We sell small flying gadgets through our own web shop and want to add a foldable pocket mini quadcopter with a camera, sold with its own remote. It is a cheap gift product, and it travels by parcel at 200,000 sets a year.

1. The set is ready to fly out of the box, apart from charging and the remote's cells.
2. Folded, with its blades on, the aircraft lies in a square of 80 mm and is at most 35 mm high. It opens and folds by hand, and stays open in flight.
3. It weighs no more than 35 g in flight and hovers for about 5 minutes on one charge.
4. It sends a forward picture of 0.3 megapixel to a phone over WiFi. Control reaches 30 m outdoors, in the free 2.4 GHz band.
5. It charges within 90 minutes at 5 V from the USB micro-B lead that we already pack, with nothing taken apart.
6. A switch on the aircraft cuts the power even if the software hangs.
7. Broken blades and tired cells are what customers send back. They must be able to replace both at home, with no tools and no soldering.
8. Children will handle it roughly. Each arm takes 20 N from a finger at its end, pushed against either limit of its fold, and 10 N upward under its motor. The aircraft survives a fall of 1 m onto a wooden floor.
9. The remote gives full control with both thumbs, fits within 110 x 85 x 45 mm and runs on AAA cells. Its cell compartment opens only with a tool and leaves no small part loose.

**Design reasoning**

**What the pocket and the parcel ask**

The 80 mm square has to hold four rotors, and every gram costs flight time. I budget 30 g and 9 W in hover, without guards. The hardest handling cases are the finger on an arm and the push under a motor. At this price and volume, moulded pieces must do the work of springs, hinges and clips wherever they can.

**Which way the arms fold**

Arms that fold downward lose first. A motor hangs well below its arm, so its lower end would swing in under the body, where I want the cell. The arms therefore turn flat, about vertical pivots 23.5 mm from the centre, with 15.2 mm from pivot to rotor.

If neighbouring arms folded toward each other, their motors would stand 11.7 mm apart, and blades laid along the arms would cross at the same height. All four turn the same way round instead, through 90 degrees. One arm then serves all corners.

With each blade turned by hand in line with its arm, the folded square is 2 x (15.2 + 21) = 72.4 mm. A 50 mm propeller would need 80.4 mm. A 48 mm one fits, but would sweep less than half a millimetre above the dome. I take 42 mm. Open, neighbouring rotors stand 54.7 mm apart, which leaves 12.7 mm between discs.

**Lift from four small motors**

Brushless motors would need a three-phase driver each. A brushed coreless motor needs one MOSFET, so I use the 6 x 15 mm size with a 0.8 mm shaft, driving the propeller directly. At 32,000 rpm its rated 0.45 mN m is 1.5 W at the shaft. Two sintered bushes in the can carry the shaft. I estimate 13 g of thrust per rotor on a fresh cell: 52 g against 31.4 g with guards, or 1.7 times the weight.

The propellers are polypropylene, in two hands, with like hands on a diagonal. Their blades are 0.9 mm thick at the root and 0.75 mm at the tip, with 0.25 mm edges. They fill reliably in the mould, at some cost in mass.

Bare blades can hurt a child, so each open arm carries a clip-on guard, also of polypropylene. Its hoop stands 1.4 mm outside the blade tips, round the outer side of the disc, on three spokes. A collar slides up the pod from below, and a finger catches the bar of the pod's seat; a fingernail lets it go. Passing the bar bends the finger 0.8 mm over 8 mm, about 1.9 per cent strain. By volume the four weigh 1.4 g together. They come off for folding.

**A pivot held at both ends**

Ten newtons under a motor put 10 x 15.2 = 152 N mm on the pivot. The tub's 1.4 mm floor alone, 10.7 mm wide at the ear, would see at least 6 x 152 / (10.7 x 1.4²) = 43 MPa, about all that ABS has. So each pivot post stands between the floor and a cap on the dome, and a screw ties them. The two skins, 8.6 mm apart at their middles, share the moment as a pair of 18 N forces.

The arm is PA6, for falls and for a dry bearing on the ABS post, with 0.07 mm of radial play. The 0.2 mm of end play leaves the nylon room to swell.

**Staying open without a separate spring**

Four steel springs would mean 800,000 more pieces a year to fit. Instead, a finger moulded on the tub presses a bump into a notch of the hub. Each notch lies slightly past its stop, so the finger stays bent by 0.25 mm and pushes the arm home. I estimate 3 mN m, against a motor reaction of 0.9 mN m at peak. Getting over the hump bends the finger 0.5 mm, about 1.5 per cent strain at a rigid root; a slot beside the root softens it.

Twenty newtons at the arm's end become 20 x 15.2 / 5.1 = 60 N at the open stop. Over 1.2 x 2.35 mm of contact, that is 21 MPa. The folded stop takes 69 N over 1.8 x 2.35 mm, or 16 MPa; bending of the walls behind both has yet to be worked out.

**Cell, boards and camera**

The motor pods already reach 12.2 mm below the tub, so the cell hangs there in a clip-on cover that stays 4.2 mm off the ground. It is a 3.7 V, 220 mAh pouch: 0.814 Wh / 9 W = 5.4 minutes without guards. Its 25 C rating allows 5.5 A, against about 2.6 A in hover with them. Foam, squeezed into a 0.8 mm gap, keeps it still and gives way as it swells.

The flight board carries the controller, motion sensor, control radio and charger. A bought WiFi module sits above it on a carrier, and the camera stands in a slot at the seam. Both radios have wire antennas under the dome, above the boards' copper. The slide switch works a MOSFET in the cell's plus line, with no help from the controller. The charger lies ahead of it.

**Wires through a moving joint**

Each motor's two 0.5 mm leads leave the pod at its bottom, run under the hollow arm and pass round the post beneath the hub. A slack loop over the board pays out as the arm opens. A dab of glue guards each pair of solder joints.

**The remote**

Two AAA cells give 3.0 V fresh, which leaves nothing for a guard diode and a 3 V regulator. Three give 4.5 V, and lie side by side between the grips. Two bought stick units stand 60 mm apart and tilt 18 degrees each way. The shells, keys and buttons are moulded ABS. The top edge also carries a coloured tab.

**Moulds**

All the moulded pieces are injection moulded, which suits 200,000 sets, and are shaped to leave simple moulds. The tub's detent bumps are reached through slots in its floor and the motor hooks through the pod's bottom, so neither needs a side slide. The dome is painted; the other pieces keep their moulded colour.

**Putting it together, and opening it again**

Motors are pushed into their pods until two hooks catch. The arms go on their posts half folded, where the fingers are unbent. Then come the flight board and its soldering, the carrier, WiFi module and camera. Four screws from below close the dome. The cell, its cover and the propellers follow. Last, the arms are opened and the guards pushed on; the aircraft is packed that way, 102 mm square, in a box still to be designed.

At home, the customer pinches the cover's two latches and unplugs the cell. Propellers pull off and press on, with a finger backing the pod.

**Check against the brief**

- Ready to fly: missed so far; aircraft, cell, guards and remote are all in the set, but the firmware is still to be written.
- Folded size: met without guards, 72.4 mm square and 30.9 mm high, with the blades lined up by hand.
- Folding by hand and staying open: to be tested; the finger's hold is an estimate.
- Mass: 30 g without guards and 31.4 g with them, estimates to be weighed.
- Hover: 5.4 minutes by calculation without guards; with them the power rises to 9 x (31.4 / 30)^1.5 = 9.6 W, which leaves 5.1 minutes. Both need the whole charge, but the firmware is to stop on a low cell; to be tested, and a larger cell fitted if the time falls short.
- Picture: the camera module gives 0.3 megapixel; the link to a phone is to be tested.
- Control at 30 m: to be tested; the control radio for the 2.4 GHz band is still to be named.
- Charging: 220 mAh at 0.2 A is 66 minutes, about 75 with the slow finish; to be tested.
- Power cut without software: met, as the slide switch itself turns off the MOSFET that feeds motors and logic.
- Cell replaced without tools: by hand, but the pull on its plug is to be tested. Blades: also by hand, but the force to pull them off is to be tested.
- Arm loads and the 1 m fall: to be tested, the open stop first.
- Remote: size met, 100 x 76 x 40.3 mm with a stick tilted. The sticks carry all four controls, to be tried once there is firmware. Its door has a captive screw.
- Cost: not costed.

Some weak spots stay open. The detent fingers stay bent at both stops, so ABS creep will weaken their hold; if storage tests bring it near the motor's reaction, steel springs must back them. Thrust of 1.7 times the weight leaves modest room for wind or a tired cell; test flights must show whether it is enough.

Two others can hurt a child, and both must be settled before release. Nothing senses a folded arm, and rotors started that way can strike the dome. The firmware is therefore to turn each rotor at low power first, and stop all four if one is blocked. A blocked one then takes about 1.1 A, under the 1.6 A limit for flight, so the start needs a lower limit; whether the motor currents show this reliably has to be tested. The model doesn't have this firmware. The guards cover only the outer side of each disc, so a finger can still reach the blades from above, from below between the spokes, or from the body's side. Only a cage round each rotor, not in the model yet, would stop that. How far a push bends a hoop toward the blades, and whether the clips hold in a fall, has to be tested too.

design.py (build123d, millimetres) builds the pieces and their assembly, and ends with product, the parts list, where each made piece names the folder of its shop programs. Its other words: bodies: what moves as one, the first standing still; joins: how the copies of a body hold; joints: a tree, each at 0 in the pose drawn; after: joints that move first; holds_by: the pair that keeps a setting, or hand, or load; stops: copies that meet at the end of a range; followers: pushed along until they touch; cables: drawn only; order: each copy with the way it comes from, and how far; show: about six seconds of the product at work; beside: lies by the product; limbs: a latch, tab or flap that bends as part of its piece; yearly: how many are made in a year; spec: the ratings, loads, sizes and flows of such a product; turn: leaves its place by turning; lead: screwed in along its way; drives: what moves each axis; tools: tool points with their payload; balances: it walks, flies, swims or balances. Part 1 of 3:

FILE: design.py
"""Folding pocket quadcopter with a WiFi camera, and its remote."""

import functools
import math

from build123d import *


# ---- Aircraft: the lens looks toward -y, and heights count from the feet
HOVER_Z = 120
WALL, DRAFT = 1.0, 1.0
BODY_X, BODY_Y = 19.0, 21.8  # half axes of the oval at the seam
BOTTOM_Z, SEAM_Z, RIM_Z, CROWN_Z = 12.2, 18.0, 23.7, 30.0
FLOOR_T = 1.4  # it carries the ears
FLOOR_Z = BOTTOM_Z + FLOOR_T
CROWN = [(0.3, 0.95), (0.6, 0.76), (0.8, 0.52), (0.93, 0.26)]  # shares of the radius and of the rise
LENS_HOLE_D = 5.6
LOCATOR_X, LOCATOR_Y, LOCATOR_UP = 16.4, 6.2, 1.2  # ribs that centre the dome

# Ears: x points outward from the pivot
PIVOT_R, EARS = 23.5, (45, 135, 225, 315)
CAP_R, CAP_Z, CAP_TOP_Z = 5.1, 20.5, 22.5
CAP_RIB_W, CAP_RIB_H, CAP_RIB_END, EAR_FLOOR_R = 2.2, 0.9, -0.5, 5.35
CAP_SLOT_X, CAP_SLOT = -1.8, (1.3, 0.6, 0.5)
SHROUD_R, SHROUD_IN_R, SHROUD_TOP_Z = 5.8, 4.5, 20.9
SHROUD_END, SHROUD_ROOT, BLEND_R = -40, -145, 2.0
POST_D, POST_DRAFT, SPIGOT_D, SPIGOT_Z = 5.0, 0.55, 3.0, 17.0  # the post at its top, and the cap's spigot in it
FINGER_W, FINGER_TIP_W, FINGER_T, FINGER_TIP_T = 3.8, 1.4, 1.05, 0.9  # tapered detent spring
FINGER_SLOT_L, FINGER_SLOT_W = 5.2, 1.05  # slot in the floor along its root, with round ends clear of its corners
FINGER_X, FINGER_Z, FINGER_TOP_Z = -4.55, 13.2, 20.35
BUMP_R, BUMP_Z, BUMP_PRELOAD, BUMP_LIFT = 0.5, 19.4, 0.25, 0.25  # bent so far at a stop, and so much more over a hump
BUMP_IN = BUMP_PRELOAD + BUMP_LIFT
NOTCH_FLANK, HUMP, HUMP_RAMP = 40, 12, 12  # degrees: slope of a notch, from its middle to the end of its hump, and down the hump
CHEEK_L, CHEEK_T = 5.4, 1.0  # faces under the arm that meet the two stops
FOLD, FOLD_MAX = 66, 90

# Arm: x points from the pivot to the rotor
ARM_L, ARM_W, ARM_Z, ARM_PARTING_Z, ARM_BACK_Z = 15.2, 5.8, 15.2, 16.0, 18.6
FIN_W = 1.8
HUB_R, HUB_Z, HUB_TOP_Z, HUB_PLAY = 4.3, 13.65, 20.35, 0.07
SKIRT_IN_R, SKIRT_GAP, WIRE_GATE_W = 3.5, (72, 220), 2.8  # way of the leads under the hub
POD_R, POD_TOP_Z, POD_WINDOW_Z, POD_CONE_Z = 4.05, 24.4, 20.6, 8.2
POD_CONE = [(2.8, 4.8), (0.75, 2.2)]
POD_WINDOWS = [(26, 68), (112, 154), (206, 248), (292, 334)]
FOOT_R = 0.7
HOOK_W, HOOK_IN, HOOK_H = 2.2, 0.35, 1.1
LUG_W, LUG_OUT, LUG_Z, LUG_RAIL = 3.4, 4.8, 12.8, 1.0  # seat for a propeller guard
LUG_BAR_R, LUG_BAR_Z, LUG_TOP_Z, LUG_BAR_ANGLE = 5.1, 18.2, 19.9, 27
WIRE_RIB_OUT, WIRE_RIB_T, WIRE_RIB_Z, WIRE_WAY_W = 4.85, 0.8, 7.0, 1.3

# Coreless motor 6 x 15 with a 0.8 shaft
MOTOR_D, MOTOR_L, MOTOR_Z = 6.0, 15.0, 24.2
MOTOR_PLAY, MOTOR_GRIP, HOOK_GRIP = 0.12, 0.2, 0.04  # on the diameter: seat, crush ribs and hook fingers
SHAFT_D, SHAFT_OUT, MOTOR_NOSE_D, MOTOR_LEAD_X, MOTOR_LEAD_D = 0.8, 4.5, 2.2, 1.2, 0.5
HOOK_Z = MOTOR_Z + 0.15

# Propeller: heights count from the hub's lower face
PROP_Z, PROP_R, PROP_HUB_H, PROP_DIMPLE_D = 25.6, 21.0, 5.3, 0.8
PROP_SEAT, PROP_WEB, PROP_GRIP = MOTOR_Z + SHAFT_OUT - PROP_Z, 0.8, 0.1  # the shaft bottoms in a ribbed bore
PROP_HUB_R, PROP_CAP_R, PROP_CAP_Z, PROP_TOP_R = 1.8, 1.95, 3.7, 1.2
BLADE_ROOT_T, BLADE_TIP_T, BLADE_EDGE_T = 0.9, 0.75, 0.25
BLADE = [  # radius, leading edge (y, z), trailing edge (y, z)
    (0.6, 1.3, 2.7, -1.3, 0.9), (2.2, 1.8, 2.8, -1.9, 0.8), (4.0, 2.3, 2.9, -2.5, 0.7), (6.5, 2.9, 3.0, -3.2, 0.7),
    (9.0, 3.3, 3.0, -3.6, 0.8), (11.5, 3.5, 3.0, -3.8, 1.0), (14.0, 3.5, 3.0, -3.8, 1.2), (16.0, 3.3, 2.9, -3.6, 1.4),
    (17.8, 2.9, 2.8, -3.2, 1.7), (19.2, 2.3, 2.7, -2.6, 1.9), (20.1, 1.7, 2.6, -1.9, 2.1), (20.7, 1.0, 2.5, -1.2, 2.25),
    (PROP_R, 0.4, 2.45, -0.5, 2.35)]
BLADE_CAMBER = 0.04
BLADE_LIFT = 0.3
AIRFOIL = [(0, 0), (0.12, 0.7), (0.3, 0.98), (0.55, 1), (0.8, 0.98), (0.93, 0.7), (1, 0)]  # shares of the chord from the trailing edge, and of the thickness
PROP_ANGLES = (118, 18, 111, 17)

# Propeller guard: it fits an open arm only, so it lies beside the half-folded aircraft
GUARD_Z, GUARD_COLLAR_H, GUARD_COLLAR_R, GUARD_COLLAR_END = 9.0, 2.5, 5.1, 140  # the collar is open toward the motor's leads
GUARD_R, GUARD_T, GUARD_HOOP_Z, GUARD_TOP_Z, GUARD_END = PROP_R + 1.4, 1.0, 26.8, 29.0, 95
GUARD_SPOKES, GUARD_SPOKE_W, GUARD_SPOKE_H = (-80, 0, 80), 0.9, 2.4
GUARD_FINGER_T, GUARD_FINGER_TOP_Z = 1.0, 22.0

# Screws for plastics
SCREW_D, PILOT_D, SCREW_HOLE_D, HEAD_SEAT_D, HEAD_SEAT_H = 1.4, 1.1, 1.6, 2.9, 1.2
PIVOT_SCREW_L, BOARD_SCREW_L, TIP_ROOM = 7, 8, 0.5

# Battery cover and cell
COVER_WALL = 1.1
COVER_W, COVER_FRONT_Y, COVER_Z, COVER_R = 23.0, -15.9, 4.2, 1.2
COVER_REAR_Y, COVER_REAR_R = 19.0, 4.5
CELL_Z = COVER_Z + COVER_WALL
LATCHES = [(COVER_FRONT_Y, -1, 4.0), (COVER_REAR_Y, 1, 2.8)]  # end wall, way out and width; unequal, so the cover fits one way only
LATCH_SLIT, LATCH_BARB, LATCH_H = 1.0, 0.45, 1.2
GRIP_W, GRIP_OUT, GRIP_Z, GRIP_TOP_Z = 1.2, 1.4, 10.0, 11.9  # ribs for a fingertip on each latch
KERB_L, KERB_H, END_KERB = 12.0, 0.8, (4.4, 6.8)
CELL_T, CELL_W, CELL_L, CELL_Y = 6.5, 20.0, 27.0, -0.7  # pouch cell 652025 with its protection board
CELL_HEAD, CELL_HEAD_W, CELL_HEAD_H, CELL_LEAD_D = 3.0, 16.0, 3.2, 1.2  # leads of AWG 24
CELL_PAD, CELL_PAD_T, PAD_CORNER_R = (14.0, 16.0), 1.2, 1.0  # squeezed by a third
POUCH_Y = CELL_Y - CELL_HEAD / 2
CELL_STOP_W, CELL_STOP_Z = 6.0, 7.5  # rib that keeps the cell off its plug
VENT_X, VENT_Y, VENT_W, VENT_L = -13.9, 4.2, 1.4, 4.0  # air and lamp openings in the floor

# Boards, camera, power switch and charging socket
BOARD_Z, BOARD_T = 16.4, 0.8
BOARD_X, BOARD_FRONT_Y, BOARD_REAR_Y, BOARD_DIAGONAL, BOARD_TAIL_W = 15.2, -13.5, 19.9, 23.6, 9.2
BOARD_TOP_Z = BOARD_Z + BOARD_T
MOUNT_X, MOUNT_Y, BOSS_D = 11.5, -1.0, 3.4
MOUNTS = [(MOUNT_X, MOUNT_Y), (-MOUNT_X, MOUNT_Y)]
PEG_D, PEG_HOLE_D, PEG_PITCH = 1.5, 1.6, 3.4  # a pilot behind each screw, through board, carrier and module
PEGS = [(x, y + PEG_PITCH) for x, y in MOUNTS]
FRONT_REST, REAR_REST, HOLD_DOWN_D = (2.8, -12.6), (5.6, 17.8), 1.5
LEAD_HOLES, LEAD_HOLE_D = [(-9.4, -2.7), (-9.4, -0.7)], 0.7  # from each pivot
RELIEF_L, RELIEF_W, RELIEF_H = 4.0, 2.0, 0.9
LEAD_LOOP_Z = BOARD_TOP_Z + 1.9  # each motor lead arches over from here; the loop pays out as the arm opens
CARRIER_H, CARRIER_W, CARRIER_L, CARRIER_BAR = 3.6, 27.0, 12.0, 2.0
WIFI_Z, WIFI_W, WIFI_L = BOARD_TOP_Z + CARRIER_H, 27.0, 15.0
BAROMETER, BAROMETER_AT, BAROMETER_PAD, BAROMETER_PAD_T = (2.0, 2.5, 1.0), (5.6, -7.2), 3.6, 2.2  # open-cell foam, squeezed by a quarter
BATTERY_PITCH, LINK_PITCH = 2.0, 1.25  # BT2.0 battery plug with 1 mm pins, and the 1.25 mm wire-to-board family
SOCKET_D, SOCKET_H, PLUG_H, PLUG_OUT, PLUG_GRIP = 3.2, 4.2, 4.0, 1.4, 0.02
BATTERY_PLUG_OUT = 6.4
BATTERY_SOCKET_AT, LINK_SOCKET_AT = (-6.6, 15.0), (-3.2, 10.2)
CAMERA_W, CAMERA_T, CAMERA_Y, BARREL_D, LENS_D = 6.2, 3.0, -18.4, 5.3, 4.2
USB_MOUTH_Y, USB_L, USB_IN, USB_SHELL_T, USB_OPENING = 20.8, 5.0, (6.9, 1.85), 0.25, (8.2, 3.0)  # USB micro-B receptacle
USB_Z = BOARD_TOP_Z + USB_SHELL_T + USB_IN[1] / 2
SLIDE_SWITCH, SLIDE_LEVER, SLIDE_TRAVEL = (8.5, 3.7, 3.5), (2.0, 1.5, 3.0), 2.0
SLIDE_X, SLIDE_PITCH, SLIDE_HOLE_D = 15.3, 2.5, 0.9
ANTENNA_AT = (0.6, -12.1)

# ---- Remote: it lies on its back on the floor, with the tab toward +y
REMOTE_AT = (-118, 52, 0)
PAD_WALL, PAD_SEAM_Z, PAD_FACE_Z = 1.5, 17.0, 27.5
PAD_OUTLINE = [  # one half, from the top: (x, y) at the seam, on the face, and on the back
    ((0, 26.5), (0, 22.5), (0, 24.5)), ((9, 27.2), (9, 23), (9, 25)), ((18, 29.3), (18, 24.5), (18, 26)), ((27, 31.2), (26.5, 26), (26, 26.5)),
    ((35, 28.8), (33, 24), (32.5, 24)), ((40.5, 23), (37.5, 19), (36.5, 19)), ((45, 12), (40.5, 10), (39.5, 10)), ((48.6, -2.5), (41.5, -1), (42, -2)),
    ((50, -15), (41.5, -10), (43.5, -13)), ((48.6, -26.5), (40, -17), (43, -21.5)), ((45.5, -31.5), (38, -19.8), (41, -25.3)),
    ((41, -33), (35.5, -21), (38.5, -26.3)), ((35, -31.8), (31.5, -21.3), (34.5, -25.8)), ((27.5, -28), (25.5, -20.5), (28, -23.5)),
    ((20, -24.2), (19, -19.6), (20, -21)), ((10.5, -22.3), (10, -19), (10.5, -19.9)), ((0, -22), (0, -18.9), (0, -19.7))]
PAD_BOARD_Z, PAD_BOARD_T = 15.0, 1.2
PAD_BOARD_TOP_Z = PAD_BOARD_Z + PAD_BOARD_T
PAD_BOARD = [(19.5, 18.3), (24, 25.2), (34, 25.2), (41, 13), (41, -10), (33, -18.3)]  # one half
PAD_SCREW_D, PAD_SCREW_L, PAD_PILOT_D, PAD_HOLE_D, PAD_HEAD_SEAT_D, PAD_BOSS_D = 1.7, 6, 1.4, 1.9, 3.6, 4.0
SHELL_SCREWS = [(side * x, y) for x, y in ((14.5, 22.4), (38, -18)) for side in (1, -1)]
SHELL_SCREW_Z, SPIGOT_H = 14.5, 1.0
PAD_BOARD_SCREWS = [(side * x, y) for x, y in ((12.5, 13.5), (34, -6)) for side in (1, -1)]

STICK_X, STICK_Y, STICK_Z, STICK_TILT, THROTTLE_SET = 30.0, 12.0, 20.7, 18, 7
STICKS = [(-STICK_X, STICK_Y), (STICK_X, STICK_Y)]
STICK_OPENING, STICK_OPENING_R = 16.0, 4.5
MOUND = [(13.5, 20.0), (13.2, 25.0), (12.3, 27.8), (10.8, 29.0), (10.3, 29.0), (9.9, 28.5), (0, 28.3)]  # (r, z) round each stick
SKIRT_R, SKIRT_WALL, SKIRT_Z, NECK_D, THUMB_D, THUMB_Z, THUMB_H, DISH_D = 10.0, 1.1, 1.7, 5.6, 16.6, 15.6, 3.2, 11.0  # from the stick's pivot
NECK_SPLIT_Z = 11.6
CRUSH_GRIP = 0.2  # across the ribs in the sticks
UNIT_W, UNIT_H, LEVER_D, LEVER_FLAT, LEVER_L = 10.0, 7.5, 3.0, 1.0, 16.5  # miniature two-axis stick unit
UNIT_TURNS = (-90, 0)  # the potentiometers face away from the battery contacts

CLUSTER_X, CLUSTER_Y, KEY_W, KEY_Z, KEY_TOP_Z = 15.5, -7.5, 4.7, 24.7, 28.6
CLUSTERS = [(-CLUSTER_X, CLUSTER_Y), (CLUSTER_X, CLUSTER_Y)]
KEYS = [(0, 1.9, 10.1, 11.3), (90, 1.4, 7.7, 8.9), (180, 1.9, 10.1, 11.3), (270, 1.4, 7.7, 8.9)]  # angle; point, end and frame from the middle
KEY_FRAME, KEY_ARM_W, KEY_ARM_T, KEY_STEM_IN, KEY_PIN_X, KEY_PIN_D = 1.4, 1.2, 1.0, 2.8, 13.0, 1.6
STAKE_D, STAKE_H = 2.6, 0.5  # heads of the heat-staked pins
CENTRE_Y, CENTRE_D, CENTRE_TOP_Z, CENTRE_FLANGE_D = 11.2, 9.7, 30.3, 11.7
KEY_SWITCH, KEY_SWITCH_H, KEY_PLUNGER_D = (4.2, 3.2, 1.8), 2.5, 2.0
SIDE_SWITCH, SIDE_PLUNGER, SWITCH_TRAVEL = (4.7, 3.5, 1.65), 0.9, 0.25
BUTTON_PLAY = 0.3  # it keeps a button from holding its switch down
KEY_STEM_Z = PAD_BOARD_TOP_Z + KEY_SWITCH_H
CENTRE_FLANGE_Z = PAD_FACE_Z - PAD_WALL - BUTTON_PLAY - 1
LAMP_Y, LAMP_HOLE_D = -16.0, 2.4
CREASE, CREASE_W, CREASE_DEPTH = [(17, 16.8), (5, 2.4)], 0.9, 0.35
GRIP_CREASE = [(44.3, 10), (45, 4), (43.4, -3.3), (39.3, -12)]

SHOULDER_ARC, SHOULDER_H = [(18.5, 29.5), (27, 31.3), (36, 28.2)], 8.0
SHOULDER_HINGE, SHOULDER_PIN_D, SHOULDER_SWITCH = (20.6, 26.9), 1.8, (30.0, 23.0)
SHOULDER_HINGES = [(side * SHOULDER_HINGE[0], SHOULDER_HINGE[1]) for side in (1, -1)]
SHOULDER_PIN_Z, SHOULDER_BOSS_D = 11.4, 3.8  # the pin ends in a socket of the rear shell
SHOULDER_STOP_ANGLE, SHOULDER_STOP_GAP = 60, 0.6  # rib that takes a hard push, well past the switch's travel
SHOULDER_END_RELIEF = 1.2  # degrees off the free end, which swings toward the edge of its window
SHOULDER_RIBS, SHOULDER_RIB_PITCH = 8, 5.2  # degrees along the arc
TAB_ROOT_W, TAB_TIP_W, TAB_TIP_Y, TAB_TOP_Z = 19.0, 14.0, 43.0, 23.3
BAND_W, BAND_Z, BAND_END_Z, BAND_TOP_Z, BAND_NOTCH = 36.2, 13.0, 21.2, 24.3, (1.2, 2.5)
BAND_BACK_Y, BAND_BACK_R, BAND_EYE_H = 24.0, 56.0, 1.4

# Bay for three AAA cells (IEC R03, 10.5 x 44.5 at most)
AAA_D, AAA_L, AAA_PITCH, AAA_Z = 10.3, 44.3, 10.8, 6.6
BAY_L, BAY_W, BAY_Y, BAY_TOP_Z, BAY_WALL, BAY_ROOF = 50.0, 33.0, 1.5, 12.0, 1.8, 1.2
DOOR_T, DOOR_LAP, DOOR_TAB_X, DOOR_TAB_W, DOOR_SCREW_Y, DOOR_LUG_D, DOOR_LUG_H = 1.2, 0.7, 14.0, 5.0, 21.0, 5.8, 2.6
DOOR_LUG_W, DOOR_RIB_L, DOOR_RIB_T, DOOR_SEAT_T = 13.0, 40.0, 1.3, 1.1
DOOR_SCREW_L, DOOR_PITCH, DOOR_NECK_D, DOOR_NECK_L, DOOR_HOLE_D = 7, 0.75, 1.2, 1.6, 1.45  # the thread is wider than the hole, so the screw stays in the door
NAIL_X, NAIL_W, NAIL_L, NAIL_DEPTH = 21.0, 6.5, 2.8, 2.0
CONTACT_SLOT, CONTACT_T, CONTACT_H, CONTACT_W, CONTACT_NUB = 1.0, 0.4, 10.4, 9.6, 1.2
TAG_X, TAG_W = BAY_L / 2 - 0.1, 2.0
TAGS = [(side * TAG_X, BAY_Y - side * AAA_PITCH) for side in (1, -1)]  # plus and minus
AAA_PLUS_X = TAG_X - CONTACT_T - CONTACT_NUB
PAD_ANTENNA_AT, PAD_ANTENNA_HOLE_D, SUPPLY_SOCKET_AT = (22.0, 0.8), 1.0, (37.5, -0.5)
POT_AT, POT_PITCH, POT_HOLE_D = 6.1, 2.5, 0.8
FRAME_PITCH, FRAME_HOLE_D, LEG_OUT = 9.0, 1.1, 1.0  # the stick units' four frame legs; all legs stand so far under the board

UP = (Align.CENTER, Align.CENTER, Align.MIN)
DOWN = (Align.CENTER, Align.CENTER, Align.MAX)


def lean(height, angle=DRAFT):
    return height * math.tan(math.radians(angle))


def polar(radius, angle):
    return radius * math.cos(math.radians(angle)), radius * math.sin(math.radians(angle))


def crown_radius(radius, rise):
    """Radius of the sphere whose cap is this wide and high."""
    return (radius**2 + rise**2) / (2 * rise)


def ear_place(k):
    return Rot(0, 0, EARS[k]) * Pos(PIVOT_R, 0, 0)


def arm_place(k):
    return ear_place(k) * Rot(0, 0, FOLD)


def turned(points, start=0, end=360):
    """A ring or sector about z, from its section as (r, z) corners."""
    with BuildPart() as ring:
        with BuildSketch(Plane.XZ.rotated((0, 0, start))):
            Polygon(*points, align=None)
        revolve(axis=Axis.Z, revolution_arc=end - start)
    return ring.part


def block(x0, x1, y0, y1, z0, z1, draft=0):
    """A box with these sides at z0, which narrows by the draft toward z1."""
    grow = 2 * lean(abs(z1 - z0), -draft) if draft < 0 else 0
    wide, narrow = (z1, z0) if draft < 0 else (z0, z1)
    with BuildPart() as box:
        with BuildSketch(Plane.XY.offset(wide) if narrow > wide else Plane((0, 0, wide), (1, 0, 0), (0, 0, -1))):
            with Locations(((x0 + x1) / 2, math.copysign(1, narrow - wide) * (y0 + y1) / 2)):
                Rectangle(abs(x1 - x0) + grow, abs(y1 - y0) + grow)
        extrude(amount=abs(z1 - z0), taper=abs(draft))
    return box.part


def post(d, z0, z1, draft=DRAFT):
    """A round post or core pin, d across at z0, which narrows by the draft toward z1."""
    return turned([(0, z0), (d / 2, z0), (d / 2 - lean(abs(z1 - z0), draft), z1), (0, z1)])


def ribbed_hole(d, grip, rib_d):
    """A hole that clears a pin of d, with three crush ribs that grip it."""
    with BuildSketch() as hole:
        Circle(d / 2 + 0.05)
        with PolarLocations((d - grip + rib_d) / 2, 3):
            Circle(rib_d / 2, mode=Mode.SUBTRACT)
    return hole.sketch


def oval(inset, z0, z1, draft=DRAFT):
    """The body's oval, inset at z0 and narrowing toward z1."""
    with BuildPart() as drum:
        for z, less in ((z0, inset), (z1, inset + lean(abs(z1 - z0), draft))):
            with BuildSketch(Plane.XY.offset(z)):
                Ellipse(BODY_Y - less, BODY_X - less, rotation=90)
        loft(ruled=True)
    return drum.part


def dome_line(inset):
    """Skirt and crown in the section across the body, lying inset within the outer skin."""
    r, rim = BODY_X - inset - lean(RIM_Z - SEAM_Z), RIM_Z - 0.3 * inset
    rise = CROWN_Z - inset - rim
    with BuildLine() as line:
        Spline((0, rim + rise), *[(r * a, rim + rise * b) for a, b in CROWN], (r, rim), tangents=((1, 0), (0.45, -1)))
        Line((r, rim), (BODY_X - inset, SEAM_Z))
    return line.line


def dome_shell():
    with BuildPart() as shell:
        with BuildSketch(Plane.XZ):
            with BuildLine():
                add(dome_line(0))
                add(dome_line(WALL))
                Line((0, CROWN_Z), (0, CROWN_Z - WALL))
                Line((BODY_X, SEAM_Z), (BODY_X - WALL, SEAM_Z))
            make_face()
        revolve(axis=Axis.Z)
        scale(by=(1, BODY_Y / BODY_X, 1), about=(0, 0, 0))
    return shell.part


def shroud_blend(k, z):
    """The hollow blend between a shroud and the body's wall, from the seam to z."""
    reach = BLEND_R - 0.05
    wall = [Vector(BODY_X * math.cos(t), BODY_Y * math.sin(t)) for t in (math.radians(EARS[k] - 0.1 * n) for n in range(450))]
    pivot = ear_place(k).position
    centres = [(p + Vector(p.X / BODY_X**2, p.Y / BODY_Y**2).normalized() * reach, p) for p in wall]
    centre, foot = min(centres, key=lambda c: abs((c[0] - pivot).length - SHROUD_R - reach))
    root = [(ear_place(k) * Pos(*polar(r, SHROUD_ROOT + turn))).position for r, turn in ((SHROUD_R + 0.3, 2), (SHROUD_IN_R + 0.4, 10))]
    corners = [centre, foot + (foot - centre) * 0.3, *root, pivot + (centre - pivot).normalized() * (SHROUD_R - 0.6)]
    with BuildPart() as blend:
        with BuildSketch(Plane.XY.offset(SEAM_Z)):
            Polygon(*[(p.X, p.Y) for p in corners], align=None)
        extrude(amount=abs(z - SEAM_Z), dir=(0, 0, 1 if z > SEAM_Z else -1))
        with Locations(centre):
            add(post(2 * BLEND_R, SEAM_Z, z, -DRAFT), mode=Mode.SUBTRACT)
    return blend.part


def hub_room(z):
    """Room for a hub, and the window behind it for the detent and the leads, from z to the seam."""
    with BuildPart() as room:
        add(post(2 * SHROUD_IN_R, z, SEAM_Z, -DRAFT))
        add(block(-6.2, -1, -ARM_W / 2, ARM_W / 2, z, SEAM_Z, -DRAFT))
    return room.part


def seam_holes():
    """Openings for the lens and the charging socket, half in each shell."""
    with BuildPart() as holes:
        with BuildSketch(Plane.XZ.offset(BODY_Y - 2.5)):
            with Locations((0, SEAM_Z)):
                Circle(LENS_HOLE_D / 2)
        extrude(amount=4)
        with BuildSketch(Plane.XZ.offset(-BODY_Y - 1)):
            with Locations((0, USB_Z)):
                RectangleRounded(*USB_OPENING, 1)
        extrude(amount=3)
    return holes.part


def make_dome():
    with BuildPart() as dome:
        with PolarLocations(PIVOT_R, 4, EARS[0]):
            add(turned([(0, CAP_Z), (CAP_R, CAP_Z), (CAP_R - 0.05, CAP_TOP_Z - 0.25), (CAP_R - 0.3, CAP_TOP_Z), (0, CAP_TOP_Z)]))
            add(turned([(SHROUD_IN_R, SEAM_Z), (SHROUD_R, SEAM_Z), (SHROUD_R - lean(SHROUD_TOP_Z - SEAM_Z), SHROUD_TOP_Z),
                        (SHROUD_IN_R, SHROUD_TOP_Z)], SHROUD_ROOT, SHROUD_END))
        for k in range(4):
            add(shroud_blend(k, SHROUD_TOP_Z - 0.1))
        with BuildSketch(Plane.XY.offset(CAP_TOP_Z - 0.5)):  # rib from the dome to the middle of each cap
            with PolarLocations(PIVOT_R + CAP_RIB_END - 2.2, 4, EARS[0]):
                SlotOverall(4.4, CAP_RIB_W)
        extrude(amount=CAP_RIB_H + 0.5, taper=8)
        with BuildSketch(Plane.XY.offset(CAP_TOP_Z + CAP_RIB_H)):
            with PolarLocations(PIVOT_R + CAP_SLOT_X, 4, EARS[0]):
                SlotOverall(*CAP_SLOT[:2])
        extrude(amount=-CAP_SLOT[2], mode=Mode.SUBTRACT)
        add(oval(WALL / 2, SEAM_Z - 1, RIM_Z), mode=Mode.SUBTRACT)
        add(dome_shell())
        with PolarLocations(PIVOT_R, 4, EARS[0]):
            add(hub_room(CAP_Z), mode=Mode.SUBTRACT)
            tip = SPIGOT_D / 2 - lean(CAP_Z - SPIGOT_Z, POST_DRAFT)
            add(turned([(0, CAP_Z), (SPIGOT_D / 2, CAP_Z), (tip, SPIGOT_Z + 0.3), (tip - 0.3, SPIGOT_Z), (0, SPIGOT_Z)]))
            add(post(PILOT_D, SPIGOT_Z, BOTTOM_Z + HEAD_SEAT_H + PIVOT_SCREW_L + TIP_ROOM, 0), mode=Mode.SUBTRACT)
        add(seam_holes(), mode=Mode.SUBTRACT)
        add(block(-2, 2, CAMERA_Y + 0.9, CAMERA_Y + 1.9, RIM_Z + 2.75, SEAM_Z + CAMERA_W / 2 + 0.1, 0.5))  # keeps the camera down
        with Locations((0, REAR_REST[1])):  # posts that back the board against the battery plug
            with GridLocations(2 * REAR_REST[0], 0, 2, 1):
                add(post(HOLD_DOWN_D, BOARD_TOP_Z, RIM_Z + 1.8, -0.55))
    return dome.part


def bump_window():
    """The steel that rises through the floor to the underside of a detent bump."""
    return block(FINGER_X - 0.3, FINGER_X + FINGER_SLOT_W, -BUMP_R, BUMP_R, BOTTOM_Z - 1, BUMP_Z)


def head_seat():
    return post(HEAD_SEAT_D, BOTTOM_Z, BOTTOM_Z + HEAD_SEAT_H)


def stop_shoulder():
    """What the folded arm's flank meets."""
    with BuildPart() as shoulder:
        for z in (BOTTOM_Z, FLOOR_Z, SEAM_Z):
            face, end = -ARM_W / 2 - 0.01 - lean(max(z - FLOOR_Z, 0), 0.6), CHEEK_L - 0.1 - lean(SEAM_Z - z, 0.6)
            with BuildSketch(Plane.XY.offset(z)):
                Polygon((-5, 3.2), (face, 3.2), (face, end), (-5, end), align=None)
        loft(ruled=True)
    return shoulder.part


def detent_finger():
    """A leaf that stands in a recess of the floor, with a bump toward the hub."""
    back, centre = lean(FINGER_TOP_Z - FINGER_Z, 0.55), BUMP_IN - HUB_R - BUMP_R
    with BuildPart() as finger:
        with BuildSketch(Plane.XY.offset(BUMP_Z)):
            with Locations((centre, 0)):
                Circle(BUMP_R)
                Rectangle(centre - FINGER_X + 0.2, 2 * BUMP_R, align=(Align.MAX, Align.CENTER))
        extrude(amount=FINGER_TOP_Z - BUMP_Z - 0.05)
        split(bisect_by=Plane((-HUB_R + BUMP_IN, 0, FINGER_TOP_Z - 0.45), z_dir=(-1, 0, -1)))  # lead-in for the hub
        for z, less, thickness, width in ((FINGER_Z, 0, FINGER_T, FINGER_W), (FINGER_TOP_Z, back, FINGER_TIP_T, FINGER_TIP_W)):
            with BuildSketch(Plane.XY.offset(z)):
                with Locations((FINGER_X - less, 0)):
                    Rectangle(thickness, width, align=(Align.MAX, Align.CENTER))
        loft(ruled=True)
    return finger.part


def finger_slot():
    """It softens the root of a detent finger."""
    with BuildPart() as slot:
        with BuildSketch(Plane.XY.offset(BOTTOM_Z)):
            with Locations((FINGER_X + FINGER_SLOT_W / 2, 0)):
                SlotOverall(FINGER_SLOT_L, FINGER_SLOT_W, rotation=90)
        extrude(amount=FLOOR_T)
    return slot.part


def journal_r(z):
    """Radius of a pivot post at this height."""
    return POST_D / 2 + lean(CAP_Z - z, POST_DRAFT)


def pivot_post():
    """The hub's whole journal, with a socket for the cap's spigot."""
    socket_r = SPIGOT_D / 2 + 0.04
    return turned([(0, FLOOR_Z), (journal_r(FLOOR_Z), FLOOR_Z), (journal_r(CAP_Z - 0.3), CAP_Z - 0.3), (POST_D / 2 - 0.2, CAP_Z), (socket_r + 0.15, CAP_Z),
                   (socket_r, CAP_Z - 0.3), (socket_r - lean(CAP_Z - SPIGOT_Z, POST_DRAFT), SPIGOT_Z), (0, SPIGOT_Z)])


def board_peg():
    """A pilot on a rib from its screw boss."""
    r, top = PEG_D / 2, WIFI_Z + BOARD_T + 0.6
    tip = r - lean(top - BOARD_Z, 0.55)
    with BuildPart() as peg:
        add(block(-r - 0.15, r + 0.15, 1 - PEG_PITCH, r + 0.2, FLOOR_Z, BOARD_Z, 0.55))
        add(turned([(0, BOARD_Z), (r, BOARD_Z), (tip, top - 0.4), (tip - 0.2, top), (0, top)]))
    return peg.part


def make_tub():
    with BuildPart() as tub:
        add(oval(0, SEAM_Z, BOTTOM_Z))
        with PolarLocations(PIVOT_R, 4, EARS[0]):
            add(post(2 * EAR_FLOOR_R, FLOOR_Z, BOTTOM_Z))
            add(turned([(SHROUD_IN_R, BOTTOM_Z), (SHROUD_R - lean(SEAM_Z - BOTTOM_Z), BOTTOM_Z), (SHROUD_R, SEAM_Z), (SHROUD_IN_R, SEAM_Z)],
                       SHROUD_ROOT, SHROUD_END))
            add(stop_shoulder())
        for k in range(4):
            add(shroud_blend(k, BOTTOM_Z))
        add(oval(WALL, SEAM_Z, FLOOR_Z), mode=Mode.SUBTRACT)
        with PolarLocations(PIVOT_R, 4, EARS[0]):
            add(hub_room(FLOOR_Z), mode=Mode.SUBTRACT)
            add(block(FINGER_X - FINGER_T - 1, FINGER_X + FINGER_SLOT_W, -ARM_W / 2, ARM_W / 2, FINGER_Z, FLOOR_Z), mode=Mode.SUBTRACT)  # recess for the finger
            add(pivot_post())
            add(head_seat(), mode=Mode.SUBTRACT)
            add(post(SCREW_HOLE_D + 0.05, SPIGOT_Z, BOTTOM_Z, 0.55), mode=Mode.SUBTRACT)
            add(detent_finger())
            add(block(-6.6, -3.3, 3.25, CHEEK_L - 0.15, FLOOR_Z, SEAM_Z - 0.1, 0.55))  # buttress behind the folded stop
            add(finger_slot(), mode=Mode.SUBTRACT)
        with Locations(*PEGS):
            add(board_peg())
        with Locations(*MOUNTS):
            add(post(BOSS_D, BOARD_Z, FLOOR_Z, -DRAFT))
            add(post(PILOT_D, BOARD_Z, WIFI_Z + BOARD_T - BOARD_SCREW_L - TIP_ROOM, 0.55), mode=Mode.SUBTRACT)
        with GridLocations(2 * LOCATOR_X + 1, 2 * LOCATOR_Y, 2, 2):
            add(block(-0.6, 0.6, -0.5, 0.5, FLOOR_Z, SEAM_Z, 0.5))
        with GridLocations(2 * LOCATOR_X, 2 * LOCATOR_Y, 2, 2):
            add(block(-0.55, 0.55, -0.55, 0.55, FLOOR_Z, SEAM_Z + LOCATOR_UP, 0.5))
        for side in (1, -1):  # slot for the camera, rests for the board and kerbs round the cover
            x = CAMERA_W / 2 + 0.1
            add(block(side * x, side * (x + 1), -BODY_Y + 1.3, CAMERA_Y + CAMERA_T + 1.1, FLOOR_Z, SEAM_Z - 0.3, 0.5))
            add(block(side * (x - 1.0), side * (x + 0.5), CAMERA_Y + CAMERA_T + 0.05, CAMERA_Y + CAMERA_T + 1.05, FLOOR_Z, SEAM_Z - 0.4, 0.5))
            add(block(side * (x - 1.1), side * (x + 0.5), CAMERA_Y - 1.05, CAMERA_Y - 0.05, FLOOR_Z, SEAM_Z - 2, 0.5))
            with Locations(*[(side * x, y) for x, y in (FRONT_REST, REAR_REST)]):
                add(block(-0.8, 0.8, -0.55, 0.55, FLOOR_Z, BOARD_Z, 0.5))
            add(block(side * (COVER_W / 2 + 0.1), side * (COVER_W / 2 + 1.1), -KERB_L / 2, KERB_L / 2, BOTTOM_Z, BOTTOM_Z - KERB_H, 5))
            for y, out, _ in LATCHES:
                add(block(side * END_KERB[0], side * END_KERB[1], y + out * 0.05, y + out * 1.05, BOTTOM_Z, BOTTOM_Z - KERB_H, 2))
        add(block(-0.5, 0.5, CAMERA_Y - 0.5, CAMERA_Y + 1.7, FLOOR_Z, SEAM_Z - CAMERA_W / 2))
        add(seam_holes(), mode=Mode.SUBTRACT)
        with BuildSketch(Plane.XY.offset(FLOOR_Z)):  # latch slots, openings for plug and switch, and vents
            slot = COVER_WALL + LATCH_BARB + 0.25
            for y, out, width in LATCHES:
                with Locations((0, y + out * (0.05 - slot / 2))):
                    Rectangle(width + 0.2, slot)
            with Locations(BATTERY_SOCKET_AT):
                RectangleRounded(socket_width(2, BATTERY_PITCH) + 0.6, SOCKET_D + 0.6, 0.4)
            with Locations((SLIDE_X, 0)):
                Rectangle(SLIDE_SWITCH[1] + 0.3, SLIDE_SWITCH[0] + 0.3)
            with Locations((VENT_X, VENT_Y), (VENT_X, -VENT_Y)):
                SlotOverall(VENT_L, VENT_W, rotation=90)
        extrude(amount=-FLOOR_T, mode=Mode.SUBTRACT)
        with BuildSketch(Plane.XY.offset(BOTTOM_Z)):  # seat for the cell's foam, and room for the pouch to swell
            with Locations((0, POUCH_Y)):
                RectangleRounded(CELL_W - 1, CELL_L - CELL_HEAD - 1, PAD_CORNER_R + 0.5)
        extrude(amount=FLOOR_T - WALL, mode=Mode.SUBTRACT)
    return tub.part


def cover_body(inset, top=BOTTOM_Z):
    with BuildPart() as box:
        with BuildSketch(Plane.XY.offset(top)) as plan:
            with Locations((0, (COVER_FRONT_Y + COVER_REAR_Y) / 2)):
                Rectangle(COVER_W - 2 * inset, COVER_REAR_Y - COVER_FRONT_Y - 2 * inset)
            fillet(plan.vertices().group_by(Axis.Y)[-1], COVER_REAR_R - inset)
            fillet(plan.vertices().group_by(Axis.Y)[0], COVER_R - inset * 0.7)
        extrude(amount=COVER_Z + inset - top, taper=0.6)
        fillet(box.edges().group_by(Axis.Z)[0], 0.7 - 0.4 * inset)
    return box.part


def latch_slits():
    with BuildPart() as slits:
        with Locations(*[(side * (width / 2 + GRIP_W + LATCH_SLIT / 2), y - out * 0.6) for side in (1, -1) for y, out, width in LATCHES]):
            add(block(-LATCH_SLIT / 2, LATCH_SLIT / 2, -1.1, 1.1, CELL_Z, BOTTOM_Z + 1, -0.6))
        fillet(slits.edges().group_by(Axis.Z)[0].filter_by(Axis.Y), 0.4)
    return slits.part


def make_battery_cover():
    with BuildPart() as cover:
        add(cover_body(0))
        for y, out, width in LATCHES:  # a rib for the fingertip at each side of the barb
            with BuildSketch(Plane.YZ.offset(width / 2), Plane.YZ.offset(-width / 2 - GRIP_W)):
                Polygon(*[(y + out * a, z) for a, z in ((-0.5, GRIP_Z - GRIP_OUT - 0.5), (GRIP_OUT, GRIP_Z), (GRIP_OUT, GRIP_TOP_Z), (-0.5, GRIP_TOP_Z))][::out],
                        align=None)
            extrude(amount=GRIP_W, dir=(1, 0, 0))
        add(cover_body(COVER_WALL), mode=Mode.SUBTRACT)
        add(latch_slits(), mode=Mode.SUBTRACT)
        stop_y = CELL_Y + CELL_L / 2 + 0.2
        add(block(-CELL_STOP_W / 2, CELL_STOP_W / 2, stop_y, stop_y + 1.1, COVER_Z + 0.6, CELL_STOP_Z, 0.55))
        for y, out, width in LATCHES:  # a latch in each end wall, pinched to let go
            with BuildSketch(Plane.YZ):
                Polygon(*[(y + out * a, z) for a, z in ((0, BOTTOM_Z), (0, FLOOR_Z + 0.05), (LATCH_BARB, FLOOR_Z + 0.05), (LATCH_BARB, FLOOR_Z + 0.3),
                                                        (-0.2, FLOOR_Z + LATCH_H), (-COVER_WALL, FLOOR_Z + LATCH_H), (-COVER_WALL, BOTTOM_Z))], align=None)
            extrude(amount=width / 2, both=True)
    return cover.part


def arm_beam(inset):
    """The half-round beam from hub to pod, or the channel that lies inset within it."""
    half, z0 = ARM_W / 2 - inset, ARM_Z - inset
    with BuildPart() as beam:
        with BuildSketch(Plane.YZ.offset(2.5)):
            with BuildLine():
                Polyline((-half, ARM_PARTING_Z), (-half, z0), (half, z0), (half, ARM_PARTING_Z))
                ThreePointArc((half, ARM_PARTING_Z), (0, ARM_BACK_Z - inset), (-half, ARM_PARTING_Z))
            make_face()
        extrude(amount=ARM_L - 4.5)
    return beam.part


def pod_body():
    r = POD_R - lean(ARM_PARTING_Z - POD_CONE_Z, 0.6)
    top = POD_R - lean(HOOK_Z + HOOK_H - ARM_PARTING_Z, 0.6)
    with BuildPart() as pod:
        with BuildSketch(Plane.XZ):
            with BuildLine():
                Polyline((0, 0), (0, HOOK_Z + HOOK_H), (top - 0.7, HOOK_Z + HOOK_H))
                RadiusArc((top - 0.7, HOOK_Z + HOOK_H), (top, HOOK_Z + HOOK_H - 0.7), 0.7)
                Polyline((top, HOOK_Z + HOOK_H - 0.7), (POD_R, ARM_PARTING_Z), (r, POD_CONE_Z))
                ThreePointArc((r, POD_CONE_Z), *POD_CONE)
                Line(POD_CONE[-1], (FOOT_R, FOOT_R))
                RadiusArc((FOOT_R, FOOT_R), (0, 0), FOOT_R)
            make_face()
        revolve(axis=Axis.Z)
    return pod.part


def hook_strips():
    """The strips of the pod under its two hooks, which the mould reaches from below."""
    with BuildPart() as strips:
        with PolarLocations(0, 2):
            add(block(MOTOR_D / 2 - 1.1, POD_R, -HOOK_W / 2, HOOK_W / 2, HOOK_Z, 0, -0.6))
    return strips.part


def pod_room():
    """The motor's seat, its ledge and the hollow under it."""
    r, ledge = (MOTOR_D + MOTOR_PLAY) / 2, MOTOR_Z - MOTOR_L
    with BuildPart() as room:
        add(turned([(0, 3.6), (0.6, 3.8), (2.1, 5.7), (2.55, 7.4), (2.6, ledge), (r, ledge), (r + lean(MOTOR_L, 0.55), HOOK_Z), (0, HOOK_Z)]))
        add(hook_strips(), mode=Mode.SUBTRACT)
        with GridLocations(0, MOTOR_D - MOTOR_GRIP + 1, 1, 2):  # crush ribs with a lead-in
            add(turned([(0, ledge), (0.5, ledge), (0.5, POD_WINDOW_Z - 1.2), (0.1, POD_WINDOW_Z), (0, POD_WINDOW_Z)]), mode=Mode.SUBTRACT)
    return room.part


def hook_windows():
    """Openings in the pod's bottom under the two hooks; the inner one lets the leads out."""
    with BuildPart() as windows:
        add(post(MOTOR_D - HOOK_GRIP, HOOK_Z, 0, -0.55))
        add(hook_strips(), mode=Mode.INTERSECT)
        add(block(-WIRE_RIB_OUT - 1, -MOTOR_D / 2 + 1, -WIRE_WAY_W / 2, WIRE_WAY_W / 2, MOTOR_Z - MOTOR_L - 0.4, 0, -0.6))
    return windows.part


def wire_gallery():
    """The room under the hub in which the leads pass round the post."""
    with BuildPart() as room:
        add(post(2 * SKIRT_IN_R, ARM_PARTING_Z, HUB_Z - 1, -DRAFT))
        add(turned([(1, HUB_Z - 1), (HUB_R + 1, HUB_Z - 1), (HUB_R + 1, ARM_PARTING_Z), (1, ARM_PARTING_Z)], *SKIRT_GAP))
        add(block(1, HUB_R + 0.5, -WIRE_GATE_W / 2, WIRE_GATE_W / 2, HUB_Z - 1, ARM_PARTING_Z))
    return room.part


def detent_track():
    """What is cut from the hub's rim. Each notch lies past its stop, so the bump stays on the flank and presses the arm home.
    Between the two humps the finger is unbent, and there the arm goes on its post."""
    slope, land, out = math.tan(math.radians(NOTCH_FLANK)), HUB_R - BUMP_IN, HUB_R + 0.05
    apex, floor = land + BUMP_R - BUMP_R / math.cos(math.radians(NOTCH_FLANK)), land - 0.05
    past = math.degrees(BUMP_PRELOAD / slope / HUB_R)
    first, last = 180 - FOLD_MAX - past, 180 + past
    middle = (first + last) / 2
    with BuildSketch() as track:
        with BuildLine():
            floor_arc = ThreePointArc(polar(land, first + HUMP + HUMP_RAMP), polar(land, middle), polar(land, last - HUMP - HUMP_RAMP))
            Polyline(floor_arc @ 1, polar(out, last - HUMP), polar(2 * out, middle), polar(out, first + HUMP), floor_arc @ 0)
        make_face()
        for angle in (first, last):
            Polygon(*[(r, side * (r - apex) / slope) for r, side in ((floor, -1), (out, -1), (out, 1), (floor, 1))], align=None, rotation=angle)
    return track.sketch


def guard_bar():
    """The curved bar that tops the guard lug, with a groove behind it."""
    with BuildPart() as bar:
        add(turned([(3.3, ARM_PARTING_Z - 0.5), (POD_R - 0.02, ARM_PARTING_Z - 0.5), (POD_R + 0.1, LUG_BAR_Z), (LUG_BAR_R, LUG_BAR_Z), (LUG_BAR_R - 0.02, LUG_TOP_Z - 0.3),
                    (LUG_BAR_R - 0.3, LUG_TOP_Z), (LUG_BAR_R - 0.65, LUG_TOP_Z), (POD_R + 0.1, LUG_TOP_Z - 0.7), (3.3, LUG_TOP_Z - 0.7)], -LUG_BAR_ANGLE, LUG_BAR_ANGLE))
    return bar.part


def make_arm():
    bore, hook_x = lambda z: journal_r(z) + HUB_PLAY, MOTOR_D / 2 - HOOK_IN
    with BuildPart() as arm:
        add(arm_beam(0))
        add(block(2.5, ARM_L - 2, -FIN_W / 2 - 0.1, FIN_W / 2 + 0.1, ARM_BACK_Z - 0.6, HUB_TOP_Z, 3))
        add(arm_beam(WALL), mode=Mode.SUBTRACT)
        add(turned([(0, HUB_Z), (HUB_R - 0.04, HUB_Z), (HUB_R, ARM_PARTING_Z), (HUB_R - 0.04, HUB_TOP_Z), (0, HUB_TOP_Z)]))
        with BuildSketch(Plane.XY.offset(HUB_Z)):  # cheeks; the one for the open stop lies flat on the shroud's end
            inner, outer = ARM_W / 2 - CHEEK_T, ARM_W / 2
            Polygon((2.5, inner), (CHEEK_L, inner), (CHEEK_L, outer), (2.5, outer), align=None)
            Polygon(polar(3.5, SHROUD_END + 0.2), polar(SHROUD_R - 0.1, SHROUD_END + 0.2), (CHEEK_L, -outer), (CHEEK_L, -inner), (2.5, -inner), align=None)
        extrude(amount=ARM_PARTING_Z - HUB_Z)
        add(wire_gallery(), mode=Mode.SUBTRACT)
        add(turned([(0, ARM_PARTING_Z), (bore(ARM_PARTING_Z) + 0.3, ARM_PARTING_Z), (bore(ARM_PARTING_Z + 0.3), ARM_PARTING_Z + 0.3), (bore(HUB_TOP_Z), HUB_TOP_Z),
                    (0, HUB_TOP_Z)]), mode=Mode.SUBTRACT)
        extrude(Pos(0, 0, HUB_Z) * detent_track(), amount=HUB_TOP_Z - HUB_Z, dir=(0, 0, 1), mode=Mode.SUBTRACT)
        with Locations((ARM_L, 0)):
            add(pod_body())
            for side in (1, -1):
                add(block(-WIRE_RIB_OUT, -3.2, side * WIRE_WAY_W / 2, side * (WIRE_WAY_W / 2 + WIRE_RIB_T + 0.1), ARM_BACK_Z - 1.2, WIRE_RIB_Z, 0.5))
        with BuildSketch(Plane.XZ.offset(LUG_W / 2), Plane.XZ.offset(LUG_RAIL - LUG_W / 2)):  # two ramps under the guard bar
            Polygon(*[(ARM_L + x, z) for x, z in ((3.1, LUG_Z), (3.5, LUG_Z), (LUG_OUT - 0.1, ARM_PARTING_Z), (LUG_OUT - 0.07, LUG_BAR_Z), (3.1, LUG_BAR_Z))], align=None)
        extrude(amount=LUG_RAIL, dir=(0, 1, 0))
        with Locations((ARM_L, 0)):
            add(guard_bar())
            add(pod_room(), mode=Mode.SUBTRACT)
            add(hook_windows(), mode=Mode.SUBTRACT)
            for start, end in POD_WINDOWS:
                add(turned([(2, POD_WINDOW_Z), (POD_R + 1, POD_WINDOW_Z), (POD_R + 1, PROP_Z + 1), (2, PROP_Z + 1)], start, end), mode=Mode.SUBTRACT)
            for start, end in ((POD_WINDOWS[0][0], POD_WINDOWS[1][1]), (POD_WINDOWS[2][0], POD_WINDOWS[3][1])):  # the side fingers end lower
                add(turned([(2, POD_TOP_Z), (POD_R + 1, POD_TOP_Z), (POD_R + 1, PROP_Z + 1), (2, PROP_Z + 1)], start, end), mode=Mode.SUBTRACT)
            add(post(MOTOR_D + 0.3, HOOK_Z, PROP_Z + 1, -DRAFT), mode=Mode.SUBTRACT)
        with BuildSketch(Plane.XZ):  # hooks with their lead-in
            for side in (1, -1):
                Polygon(*[(ARM_L + side * x, z) for x, z in ((hook_x, HOOK_Z), (3.3, HOOK_Z), (3.3, HOOK_Z + HOOK_H - 0.05), (hook_x + 0.45, HOOK_Z + HOOK_H - 0.05),
                                                             (hook_x, HOOK_Z + 0.3))][::side], align=None)
        extrude(amount=HOOK_W / 2, both=True)
    return arm.part

def camber_line(row, share):
    """A point (y, z) of a blade's mean line, from its trailing (0) to its leading (1) edge."""
    _, lead_y, lead_z, trail_y, trail_z = row
    chord = lead_y - trail_y
    return -trail_y - chord * share, BLADE_LIFT + trail_z + (lead_z - trail_z) * share + 4 * BLADE_CAMBER * chord * share * (1 - share)


def blade():
    """A cambered airfoil that thins toward the tip and toward both edges."""
    with BuildPart() as wing:
        for row in BLADE:
            thickest = BLADE_ROOT_T + (BLADE_TIP_T - BLADE_ROOT_T) * row[0] / PROP_R
            skin = lambda side: [Vector(camber_line(row, share)) + (0, side * (BLADE_EDGE_T + (thickest - BLADE_EDGE_T) * full) / 2) for share, full in AIRFOIL]
            with BuildSketch(Plane.YZ.offset(row[0])):
                with BuildLine():
                    upper, lower = [Edge.make_spline(skin(side), parameters=[share for share, _ in AIRFOIL]) for side in (1, -1)]
                    add([upper, lower])
                    Line(upper @ 0, lower @ 0)
                    Line(upper @ 1, lower @ 1)
                make_face()
        loft()
    return wing.part


@functools.cache
def make_propeller_cw():
    """Two blades on a hub; it lifts when it turns clockwise, seen from above."""
    with BuildPart() as prop:
        with BuildSketch(Plane.XZ):
            with BuildLine():
                Polyline((PROP_TOP_R, PROP_HUB_H), (0, PROP_HUB_H), (0, 0), (PROP_HUB_R, 0), (PROP_HUB_R + 0.05, PROP_CAP_Z - 0.3), (PROP_CAP_R, PROP_CAP_Z))
                RadiusArc((PROP_CAP_R, PROP_CAP_Z), (PROP_TOP_R, PROP_HUB_H), -2.2)
            make_face()
        revolve(axis=Axis.Z)
        with PolarLocations(0, 2):
            add(blade())
        extrude(ribbed_hole(SHAFT_D, PROP_GRIP, 0.4), amount=PROP_SEAT, mode=Mode.SUBTRACT)
        Cone(SHAFT_D / 2 + 0.3, SHAFT_D / 2 - 0.1, 0.4, align=UP, mode=Mode.SUBTRACT)
        add(post(PROP_DIMPLE_D, PROP_HUB_H, PROP_SEAT + PROP_WEB), mode=Mode.SUBTRACT)
    return prop.part


def make_propeller_ccw():
    with BuildPart() as prop:
        add(make_propeller_cw())
        mirror(about=Plane.XZ, mode=Mode.REPLACE)
    return prop.part


def make_guard():
    """About the rotor's axis, with x outward and the arm's heights. Its finger holds the lug's bar between a tongue and two noses;
    they lie side by side in plan, so the mould needs no slide."""
    top, inner, half = GUARD_Z + GUARD_COLLAR_H, LUG_BAR_R + 0.1, LUG_W / 2
    outer, rim, catch = inner + GUARD_FINGER_T, GUARD_R + GUARD_T, LUG_TOP_Z + 0.05
    tongue, root, end = half - LUG_RAIL - 0.15, GUARD_COLLAR_R + 0.5, GUARD_HOOP_Z - 1
    with BuildPart() as guard:
        add(turned([(POD_R - 0.2, GUARD_Z), (GUARD_COLLAR_R, GUARD_Z), (GUARD_COLLAR_R - 0.04, top), (POD_R - 0.2, top)], -GUARD_COLLAR_END, GUARD_COLLAR_END))
        add(block(POD_R - 0.2, outer, -3, 3, GUARD_Z, top))
        for angle in GUARD_SPOKES:
            with BuildSketch(Plane.XZ.rotated((0, 0, angle))):
                Polygon((POD_R + 0.4, GUARD_Z), (root, GUARD_Z), (rim - 0.1, end), (rim - 0.1, end + GUARD_SPOKE_H), (root, GUARD_Z + GUARD_SPOKE_H),
                        (POD_R + 0.4, GUARD_Z + GUARD_SPOKE_H), align=None)
            extrude(amount=GUARD_SPOKE_W / 2, both=True)
        add(turned([(GUARD_R, GUARD_HOOP_Z), (rim, GUARD_HOOP_Z), (rim - 0.04, GUARD_TOP_Z), (GUARD_R + 0.04, GUARD_TOP_Z)], -GUARD_END, GUARD_END))
        add(post(2 * POD_R + 0.14, top + 1, GUARD_Z - 1), mode=Mode.SUBTRACT)
        add(block(POD_R - 1, inner, -half - 0.05, half + 0.05, GUARD_Z - 1, top + 1), mode=Mode.SUBTRACT)  # way for the steel under the noses
        add(block(inner, outer, -half, half, GUARD_Z, GUARD_FINGER_TOP_Z))
        add(block(LUG_BAR_R - 0.8, inner + 0.2, -tongue, tongue, LUG_BAR_Z - 1.9, LUG_BAR_Z - 0.1))  # between the lug's rails, it stops under the bar
        with BuildSketch(Plane.XZ.offset(half), Plane.XZ.offset(LUG_RAIL - half)):  # noses that catch the bar's top
            Polygon((LUG_BAR_R - 0.85, catch), (inner + 0.2, catch), (inner + 0.2, catch + 1.45), (LUG_BAR_R - 0.85, catch + 0.3), align=None)
        extrude(amount=LUG_RAIL, dir=(0, 1, 0))
    return guard.part


def lead_holes():
    """Where the motors' leads enter the flight board: plus and minus for each ear."""
    return [[tuple((ear_place(k) * Pos(*at)).position)[:2] for at in LEAD_HOLES] for k in range(4)]


def flight_board_outline():
    """It widens over the power switch, and beside the battery socket."""
    corner, bulge, half = BOARD_DIAGONAL - BOARD_X, SLIDE_X + 1.3, SLIDE_PITCH + 1.3
    flank = [(BOARD_DIAGONAL + BOARD_FRONT_Y, BOARD_FRONT_Y), (BOARD_X, -corner)]
    switch = [(BOARD_X, BOARD_X - bulge - half), (bulge, -half), (bulge, half), (BOARD_X, bulge + half - BOARD_X)]
    tail = lambda x, y: [(BOARD_X, corner), (x, BOARD_DIAGONAL - x), (x, y), (BOARD_TAIL_W / 2, BOARD_REAR_Y)]
    return flank + switch + tail(7.6, 17.9) + [(-x, y) for x, y in reversed(flank + tail(9.0, 17.0))]


def slide_switch_holes():
    return [(SLIDE_X, n * SLIDE_PITCH) for n in (-1, 0, 1)]


def make_flight_board():
    with BuildPart() as board:
        with BuildSketch():
            Polygon(*flight_board_outline(), align=None)
            with Locations(*MOUNTS):
                Circle(SCREW_HOLE_D / 2, mode=Mode.SUBTRACT)
            with Locations(*[at for pair in lead_holes() for at in pair], ANTENNA_AT):
                Circle(LEAD_HOLE_D / 2, mode=Mode.SUBTRACT)
            with Locations(*PEGS):
                Circle(PEG_HOLE_D / 2, mode=Mode.SUBTRACT)
            with Locations(*slide_switch_holes()):
                Circle(SLIDE_HOLE_D / 2, mode=Mode.SUBTRACT)
        extrude(amount=BOARD_T)
    return board.part


def make_carrier():
    """Frame that keeps the WiFi module above the flight board's parts."""
    with BuildPart() as carrier:
        with BuildSketch(Plane.XY.offset(CARRIER_H)):
            RectangleRounded(CARRIER_W, CARRIER_L, 2)
            with Locations((BAROMETER_AT[0], BAROMETER_AT[1] - MOUNT_Y)):  # seat for the barometer's foam
                RectangleRounded(BAROMETER_PAD + 0.8, BAROMETER_PAD + 0.8, 1)
            RectangleRounded(2 * MOUNT_X - BOSS_D - 0.6, CARRIER_L - 2 * CARRIER_BAR, 1, mode=Mode.SUBTRACT)
            with Locations((MOUNT_X, PEG_PITCH), (-MOUNT_X, PEG_PITCH)):
                Circle(PEG_HOLE_D / 2, mode=Mode.SUBTRACT)
        extrude(amount=-WALL)
        with GridLocations(2 * MOUNT_X, 0, 2, 1):
            add(post(BOSS_D + 0.2, CARRIER_H - WALL, 0, 0.5))
            add(post(SCREW_HOLE_D, CARRIER_H, 0, 0), mode=Mode.SUBTRACT)
    return carrier.part


def pad(width, length, thickness):
    with BuildPart() as foam:
        with BuildSketch():
            RectangleRounded(width, length, PAD_CORNER_R)
        extrude(amount=thickness)
    return foam.part


def make_cell_pad():
    return pad(*CELL_PAD, CELL_PAD_T)


def make_barometer_pad():
    return pad(BAROMETER_PAD, BAROMETER_PAD, BAROMETER_PAD_T)


# ---- Bought parts of the aircraft


def make_motor_can():
    with BuildPart() as can:
        Cylinder(MOTOR_D / 2, MOTOR_L, align=DOWN)
        fillet(can.edges().group_by(Axis.Z)[-1], 0.25)
        Cylinder(MOTOR_NOSE_D / 2, 0.5, align=UP)  # front bush
        with Locations((0, 0, -MOTOR_L)):
            Cylinder(MOTOR_D / 2 - 0.5, 0.4, align=UP, mode=Mode.SUBTRACT)  # the brush cap lies inside the rim
        with PolarLocations(MOTOR_D * 0.3, 3, 90):
            Cylinder(0.35, 0.6, align=DOWN, mode=Mode.SUBTRACT)
        with Locations((0, 0, 0.5)):
            Cylinder(SHAFT_D / 2 + 0.03, MOTOR_L - 1.5, align=DOWN, mode=Mode.SUBTRACT)
    return can.part


def make_motor_shaft():
    with BuildPart() as shaft:
        with Locations((0, 0, SHAFT_OUT)):
            Cylinder(SHAFT_D / 2, SHAFT_OUT + MOTOR_L - 3, align=DOWN)
        chamfer(shaft.edges().group_by(Axis.Z)[-1], 0.1)
    return shaft.part


def make_strain_relief():
    """Dab of glue round a motor's two leads, above their solder joints."""
    with BuildPart() as dab:
        with BuildSketch():
            SlotOverall(RELIEF_L, RELIEF_W, rotation=90)
        extrude(amount=RELIEF_H)
        fillet(dab.edges().group_by(Axis.Z)[-1], 0.5)
        with GridLocations(0, LEAD_HOLES[1][1] - LEAD_HOLES[0][1], 1, 2):
            Hole(MOTOR_LEAD_D / 2)
    return dab.part


def make_cell():
    with BuildPart() as cell:
        with Locations((0, -CELL_HEAD / 2)):
            Box(CELL_W, CELL_L - CELL_HEAD, CELL_T, align=UP)
        fillet(cell.edges().filter_by(Axis.Y), 1.6)
        with Locations((0, (CELL_L - CELL_HEAD) / 2, 0.4)):  # protection board under tape
            Box(CELL_HEAD_W, CELL_HEAD, CELL_HEAD_H, align=UP)
    return cell.part


def make_wifi_module():
    with BuildPart() as module:
        with BuildSketch():
            RectangleRounded(WIFI_W, WIFI_L, 1.5)
            with GridLocations(2 * MOUNT_X, 0, 2, 1):
                Circle(SCREW_HOLE_D / 2, mode=Mode.SUBTRACT)
            with Locations((MOUNT_X, PEG_PITCH), (-MOUNT_X, PEG_PITCH)):
                Circle(PEG_HOLE_D / 2, mode=Mode.SUBTRACT)
        extrude(amount=BOARD_T)
        # video processor, WiFi chip, memory, crystal, regulator and flex socket
        for x, y, w, l, h in ((-4.5, 0.5, 6, 6, 0.9), (4, 1, 5, 5, 0.9), (-8.5, -5, 4, 3, 1.2), (8, -4.8, 3.2, 2.5, 0.7), (-9.5, 5.2, 2.9, 1.6, 1.1), (0, -5.6, 8, 3, 1.2)):
            with Locations((x, y, BOARD_T)):
                Box(w, l, h, align=UP)
    return module.part


def make_barometer():
    with BuildPart() as sensor:
        Box(*BAROMETER, align=UP)
    return sensor.part
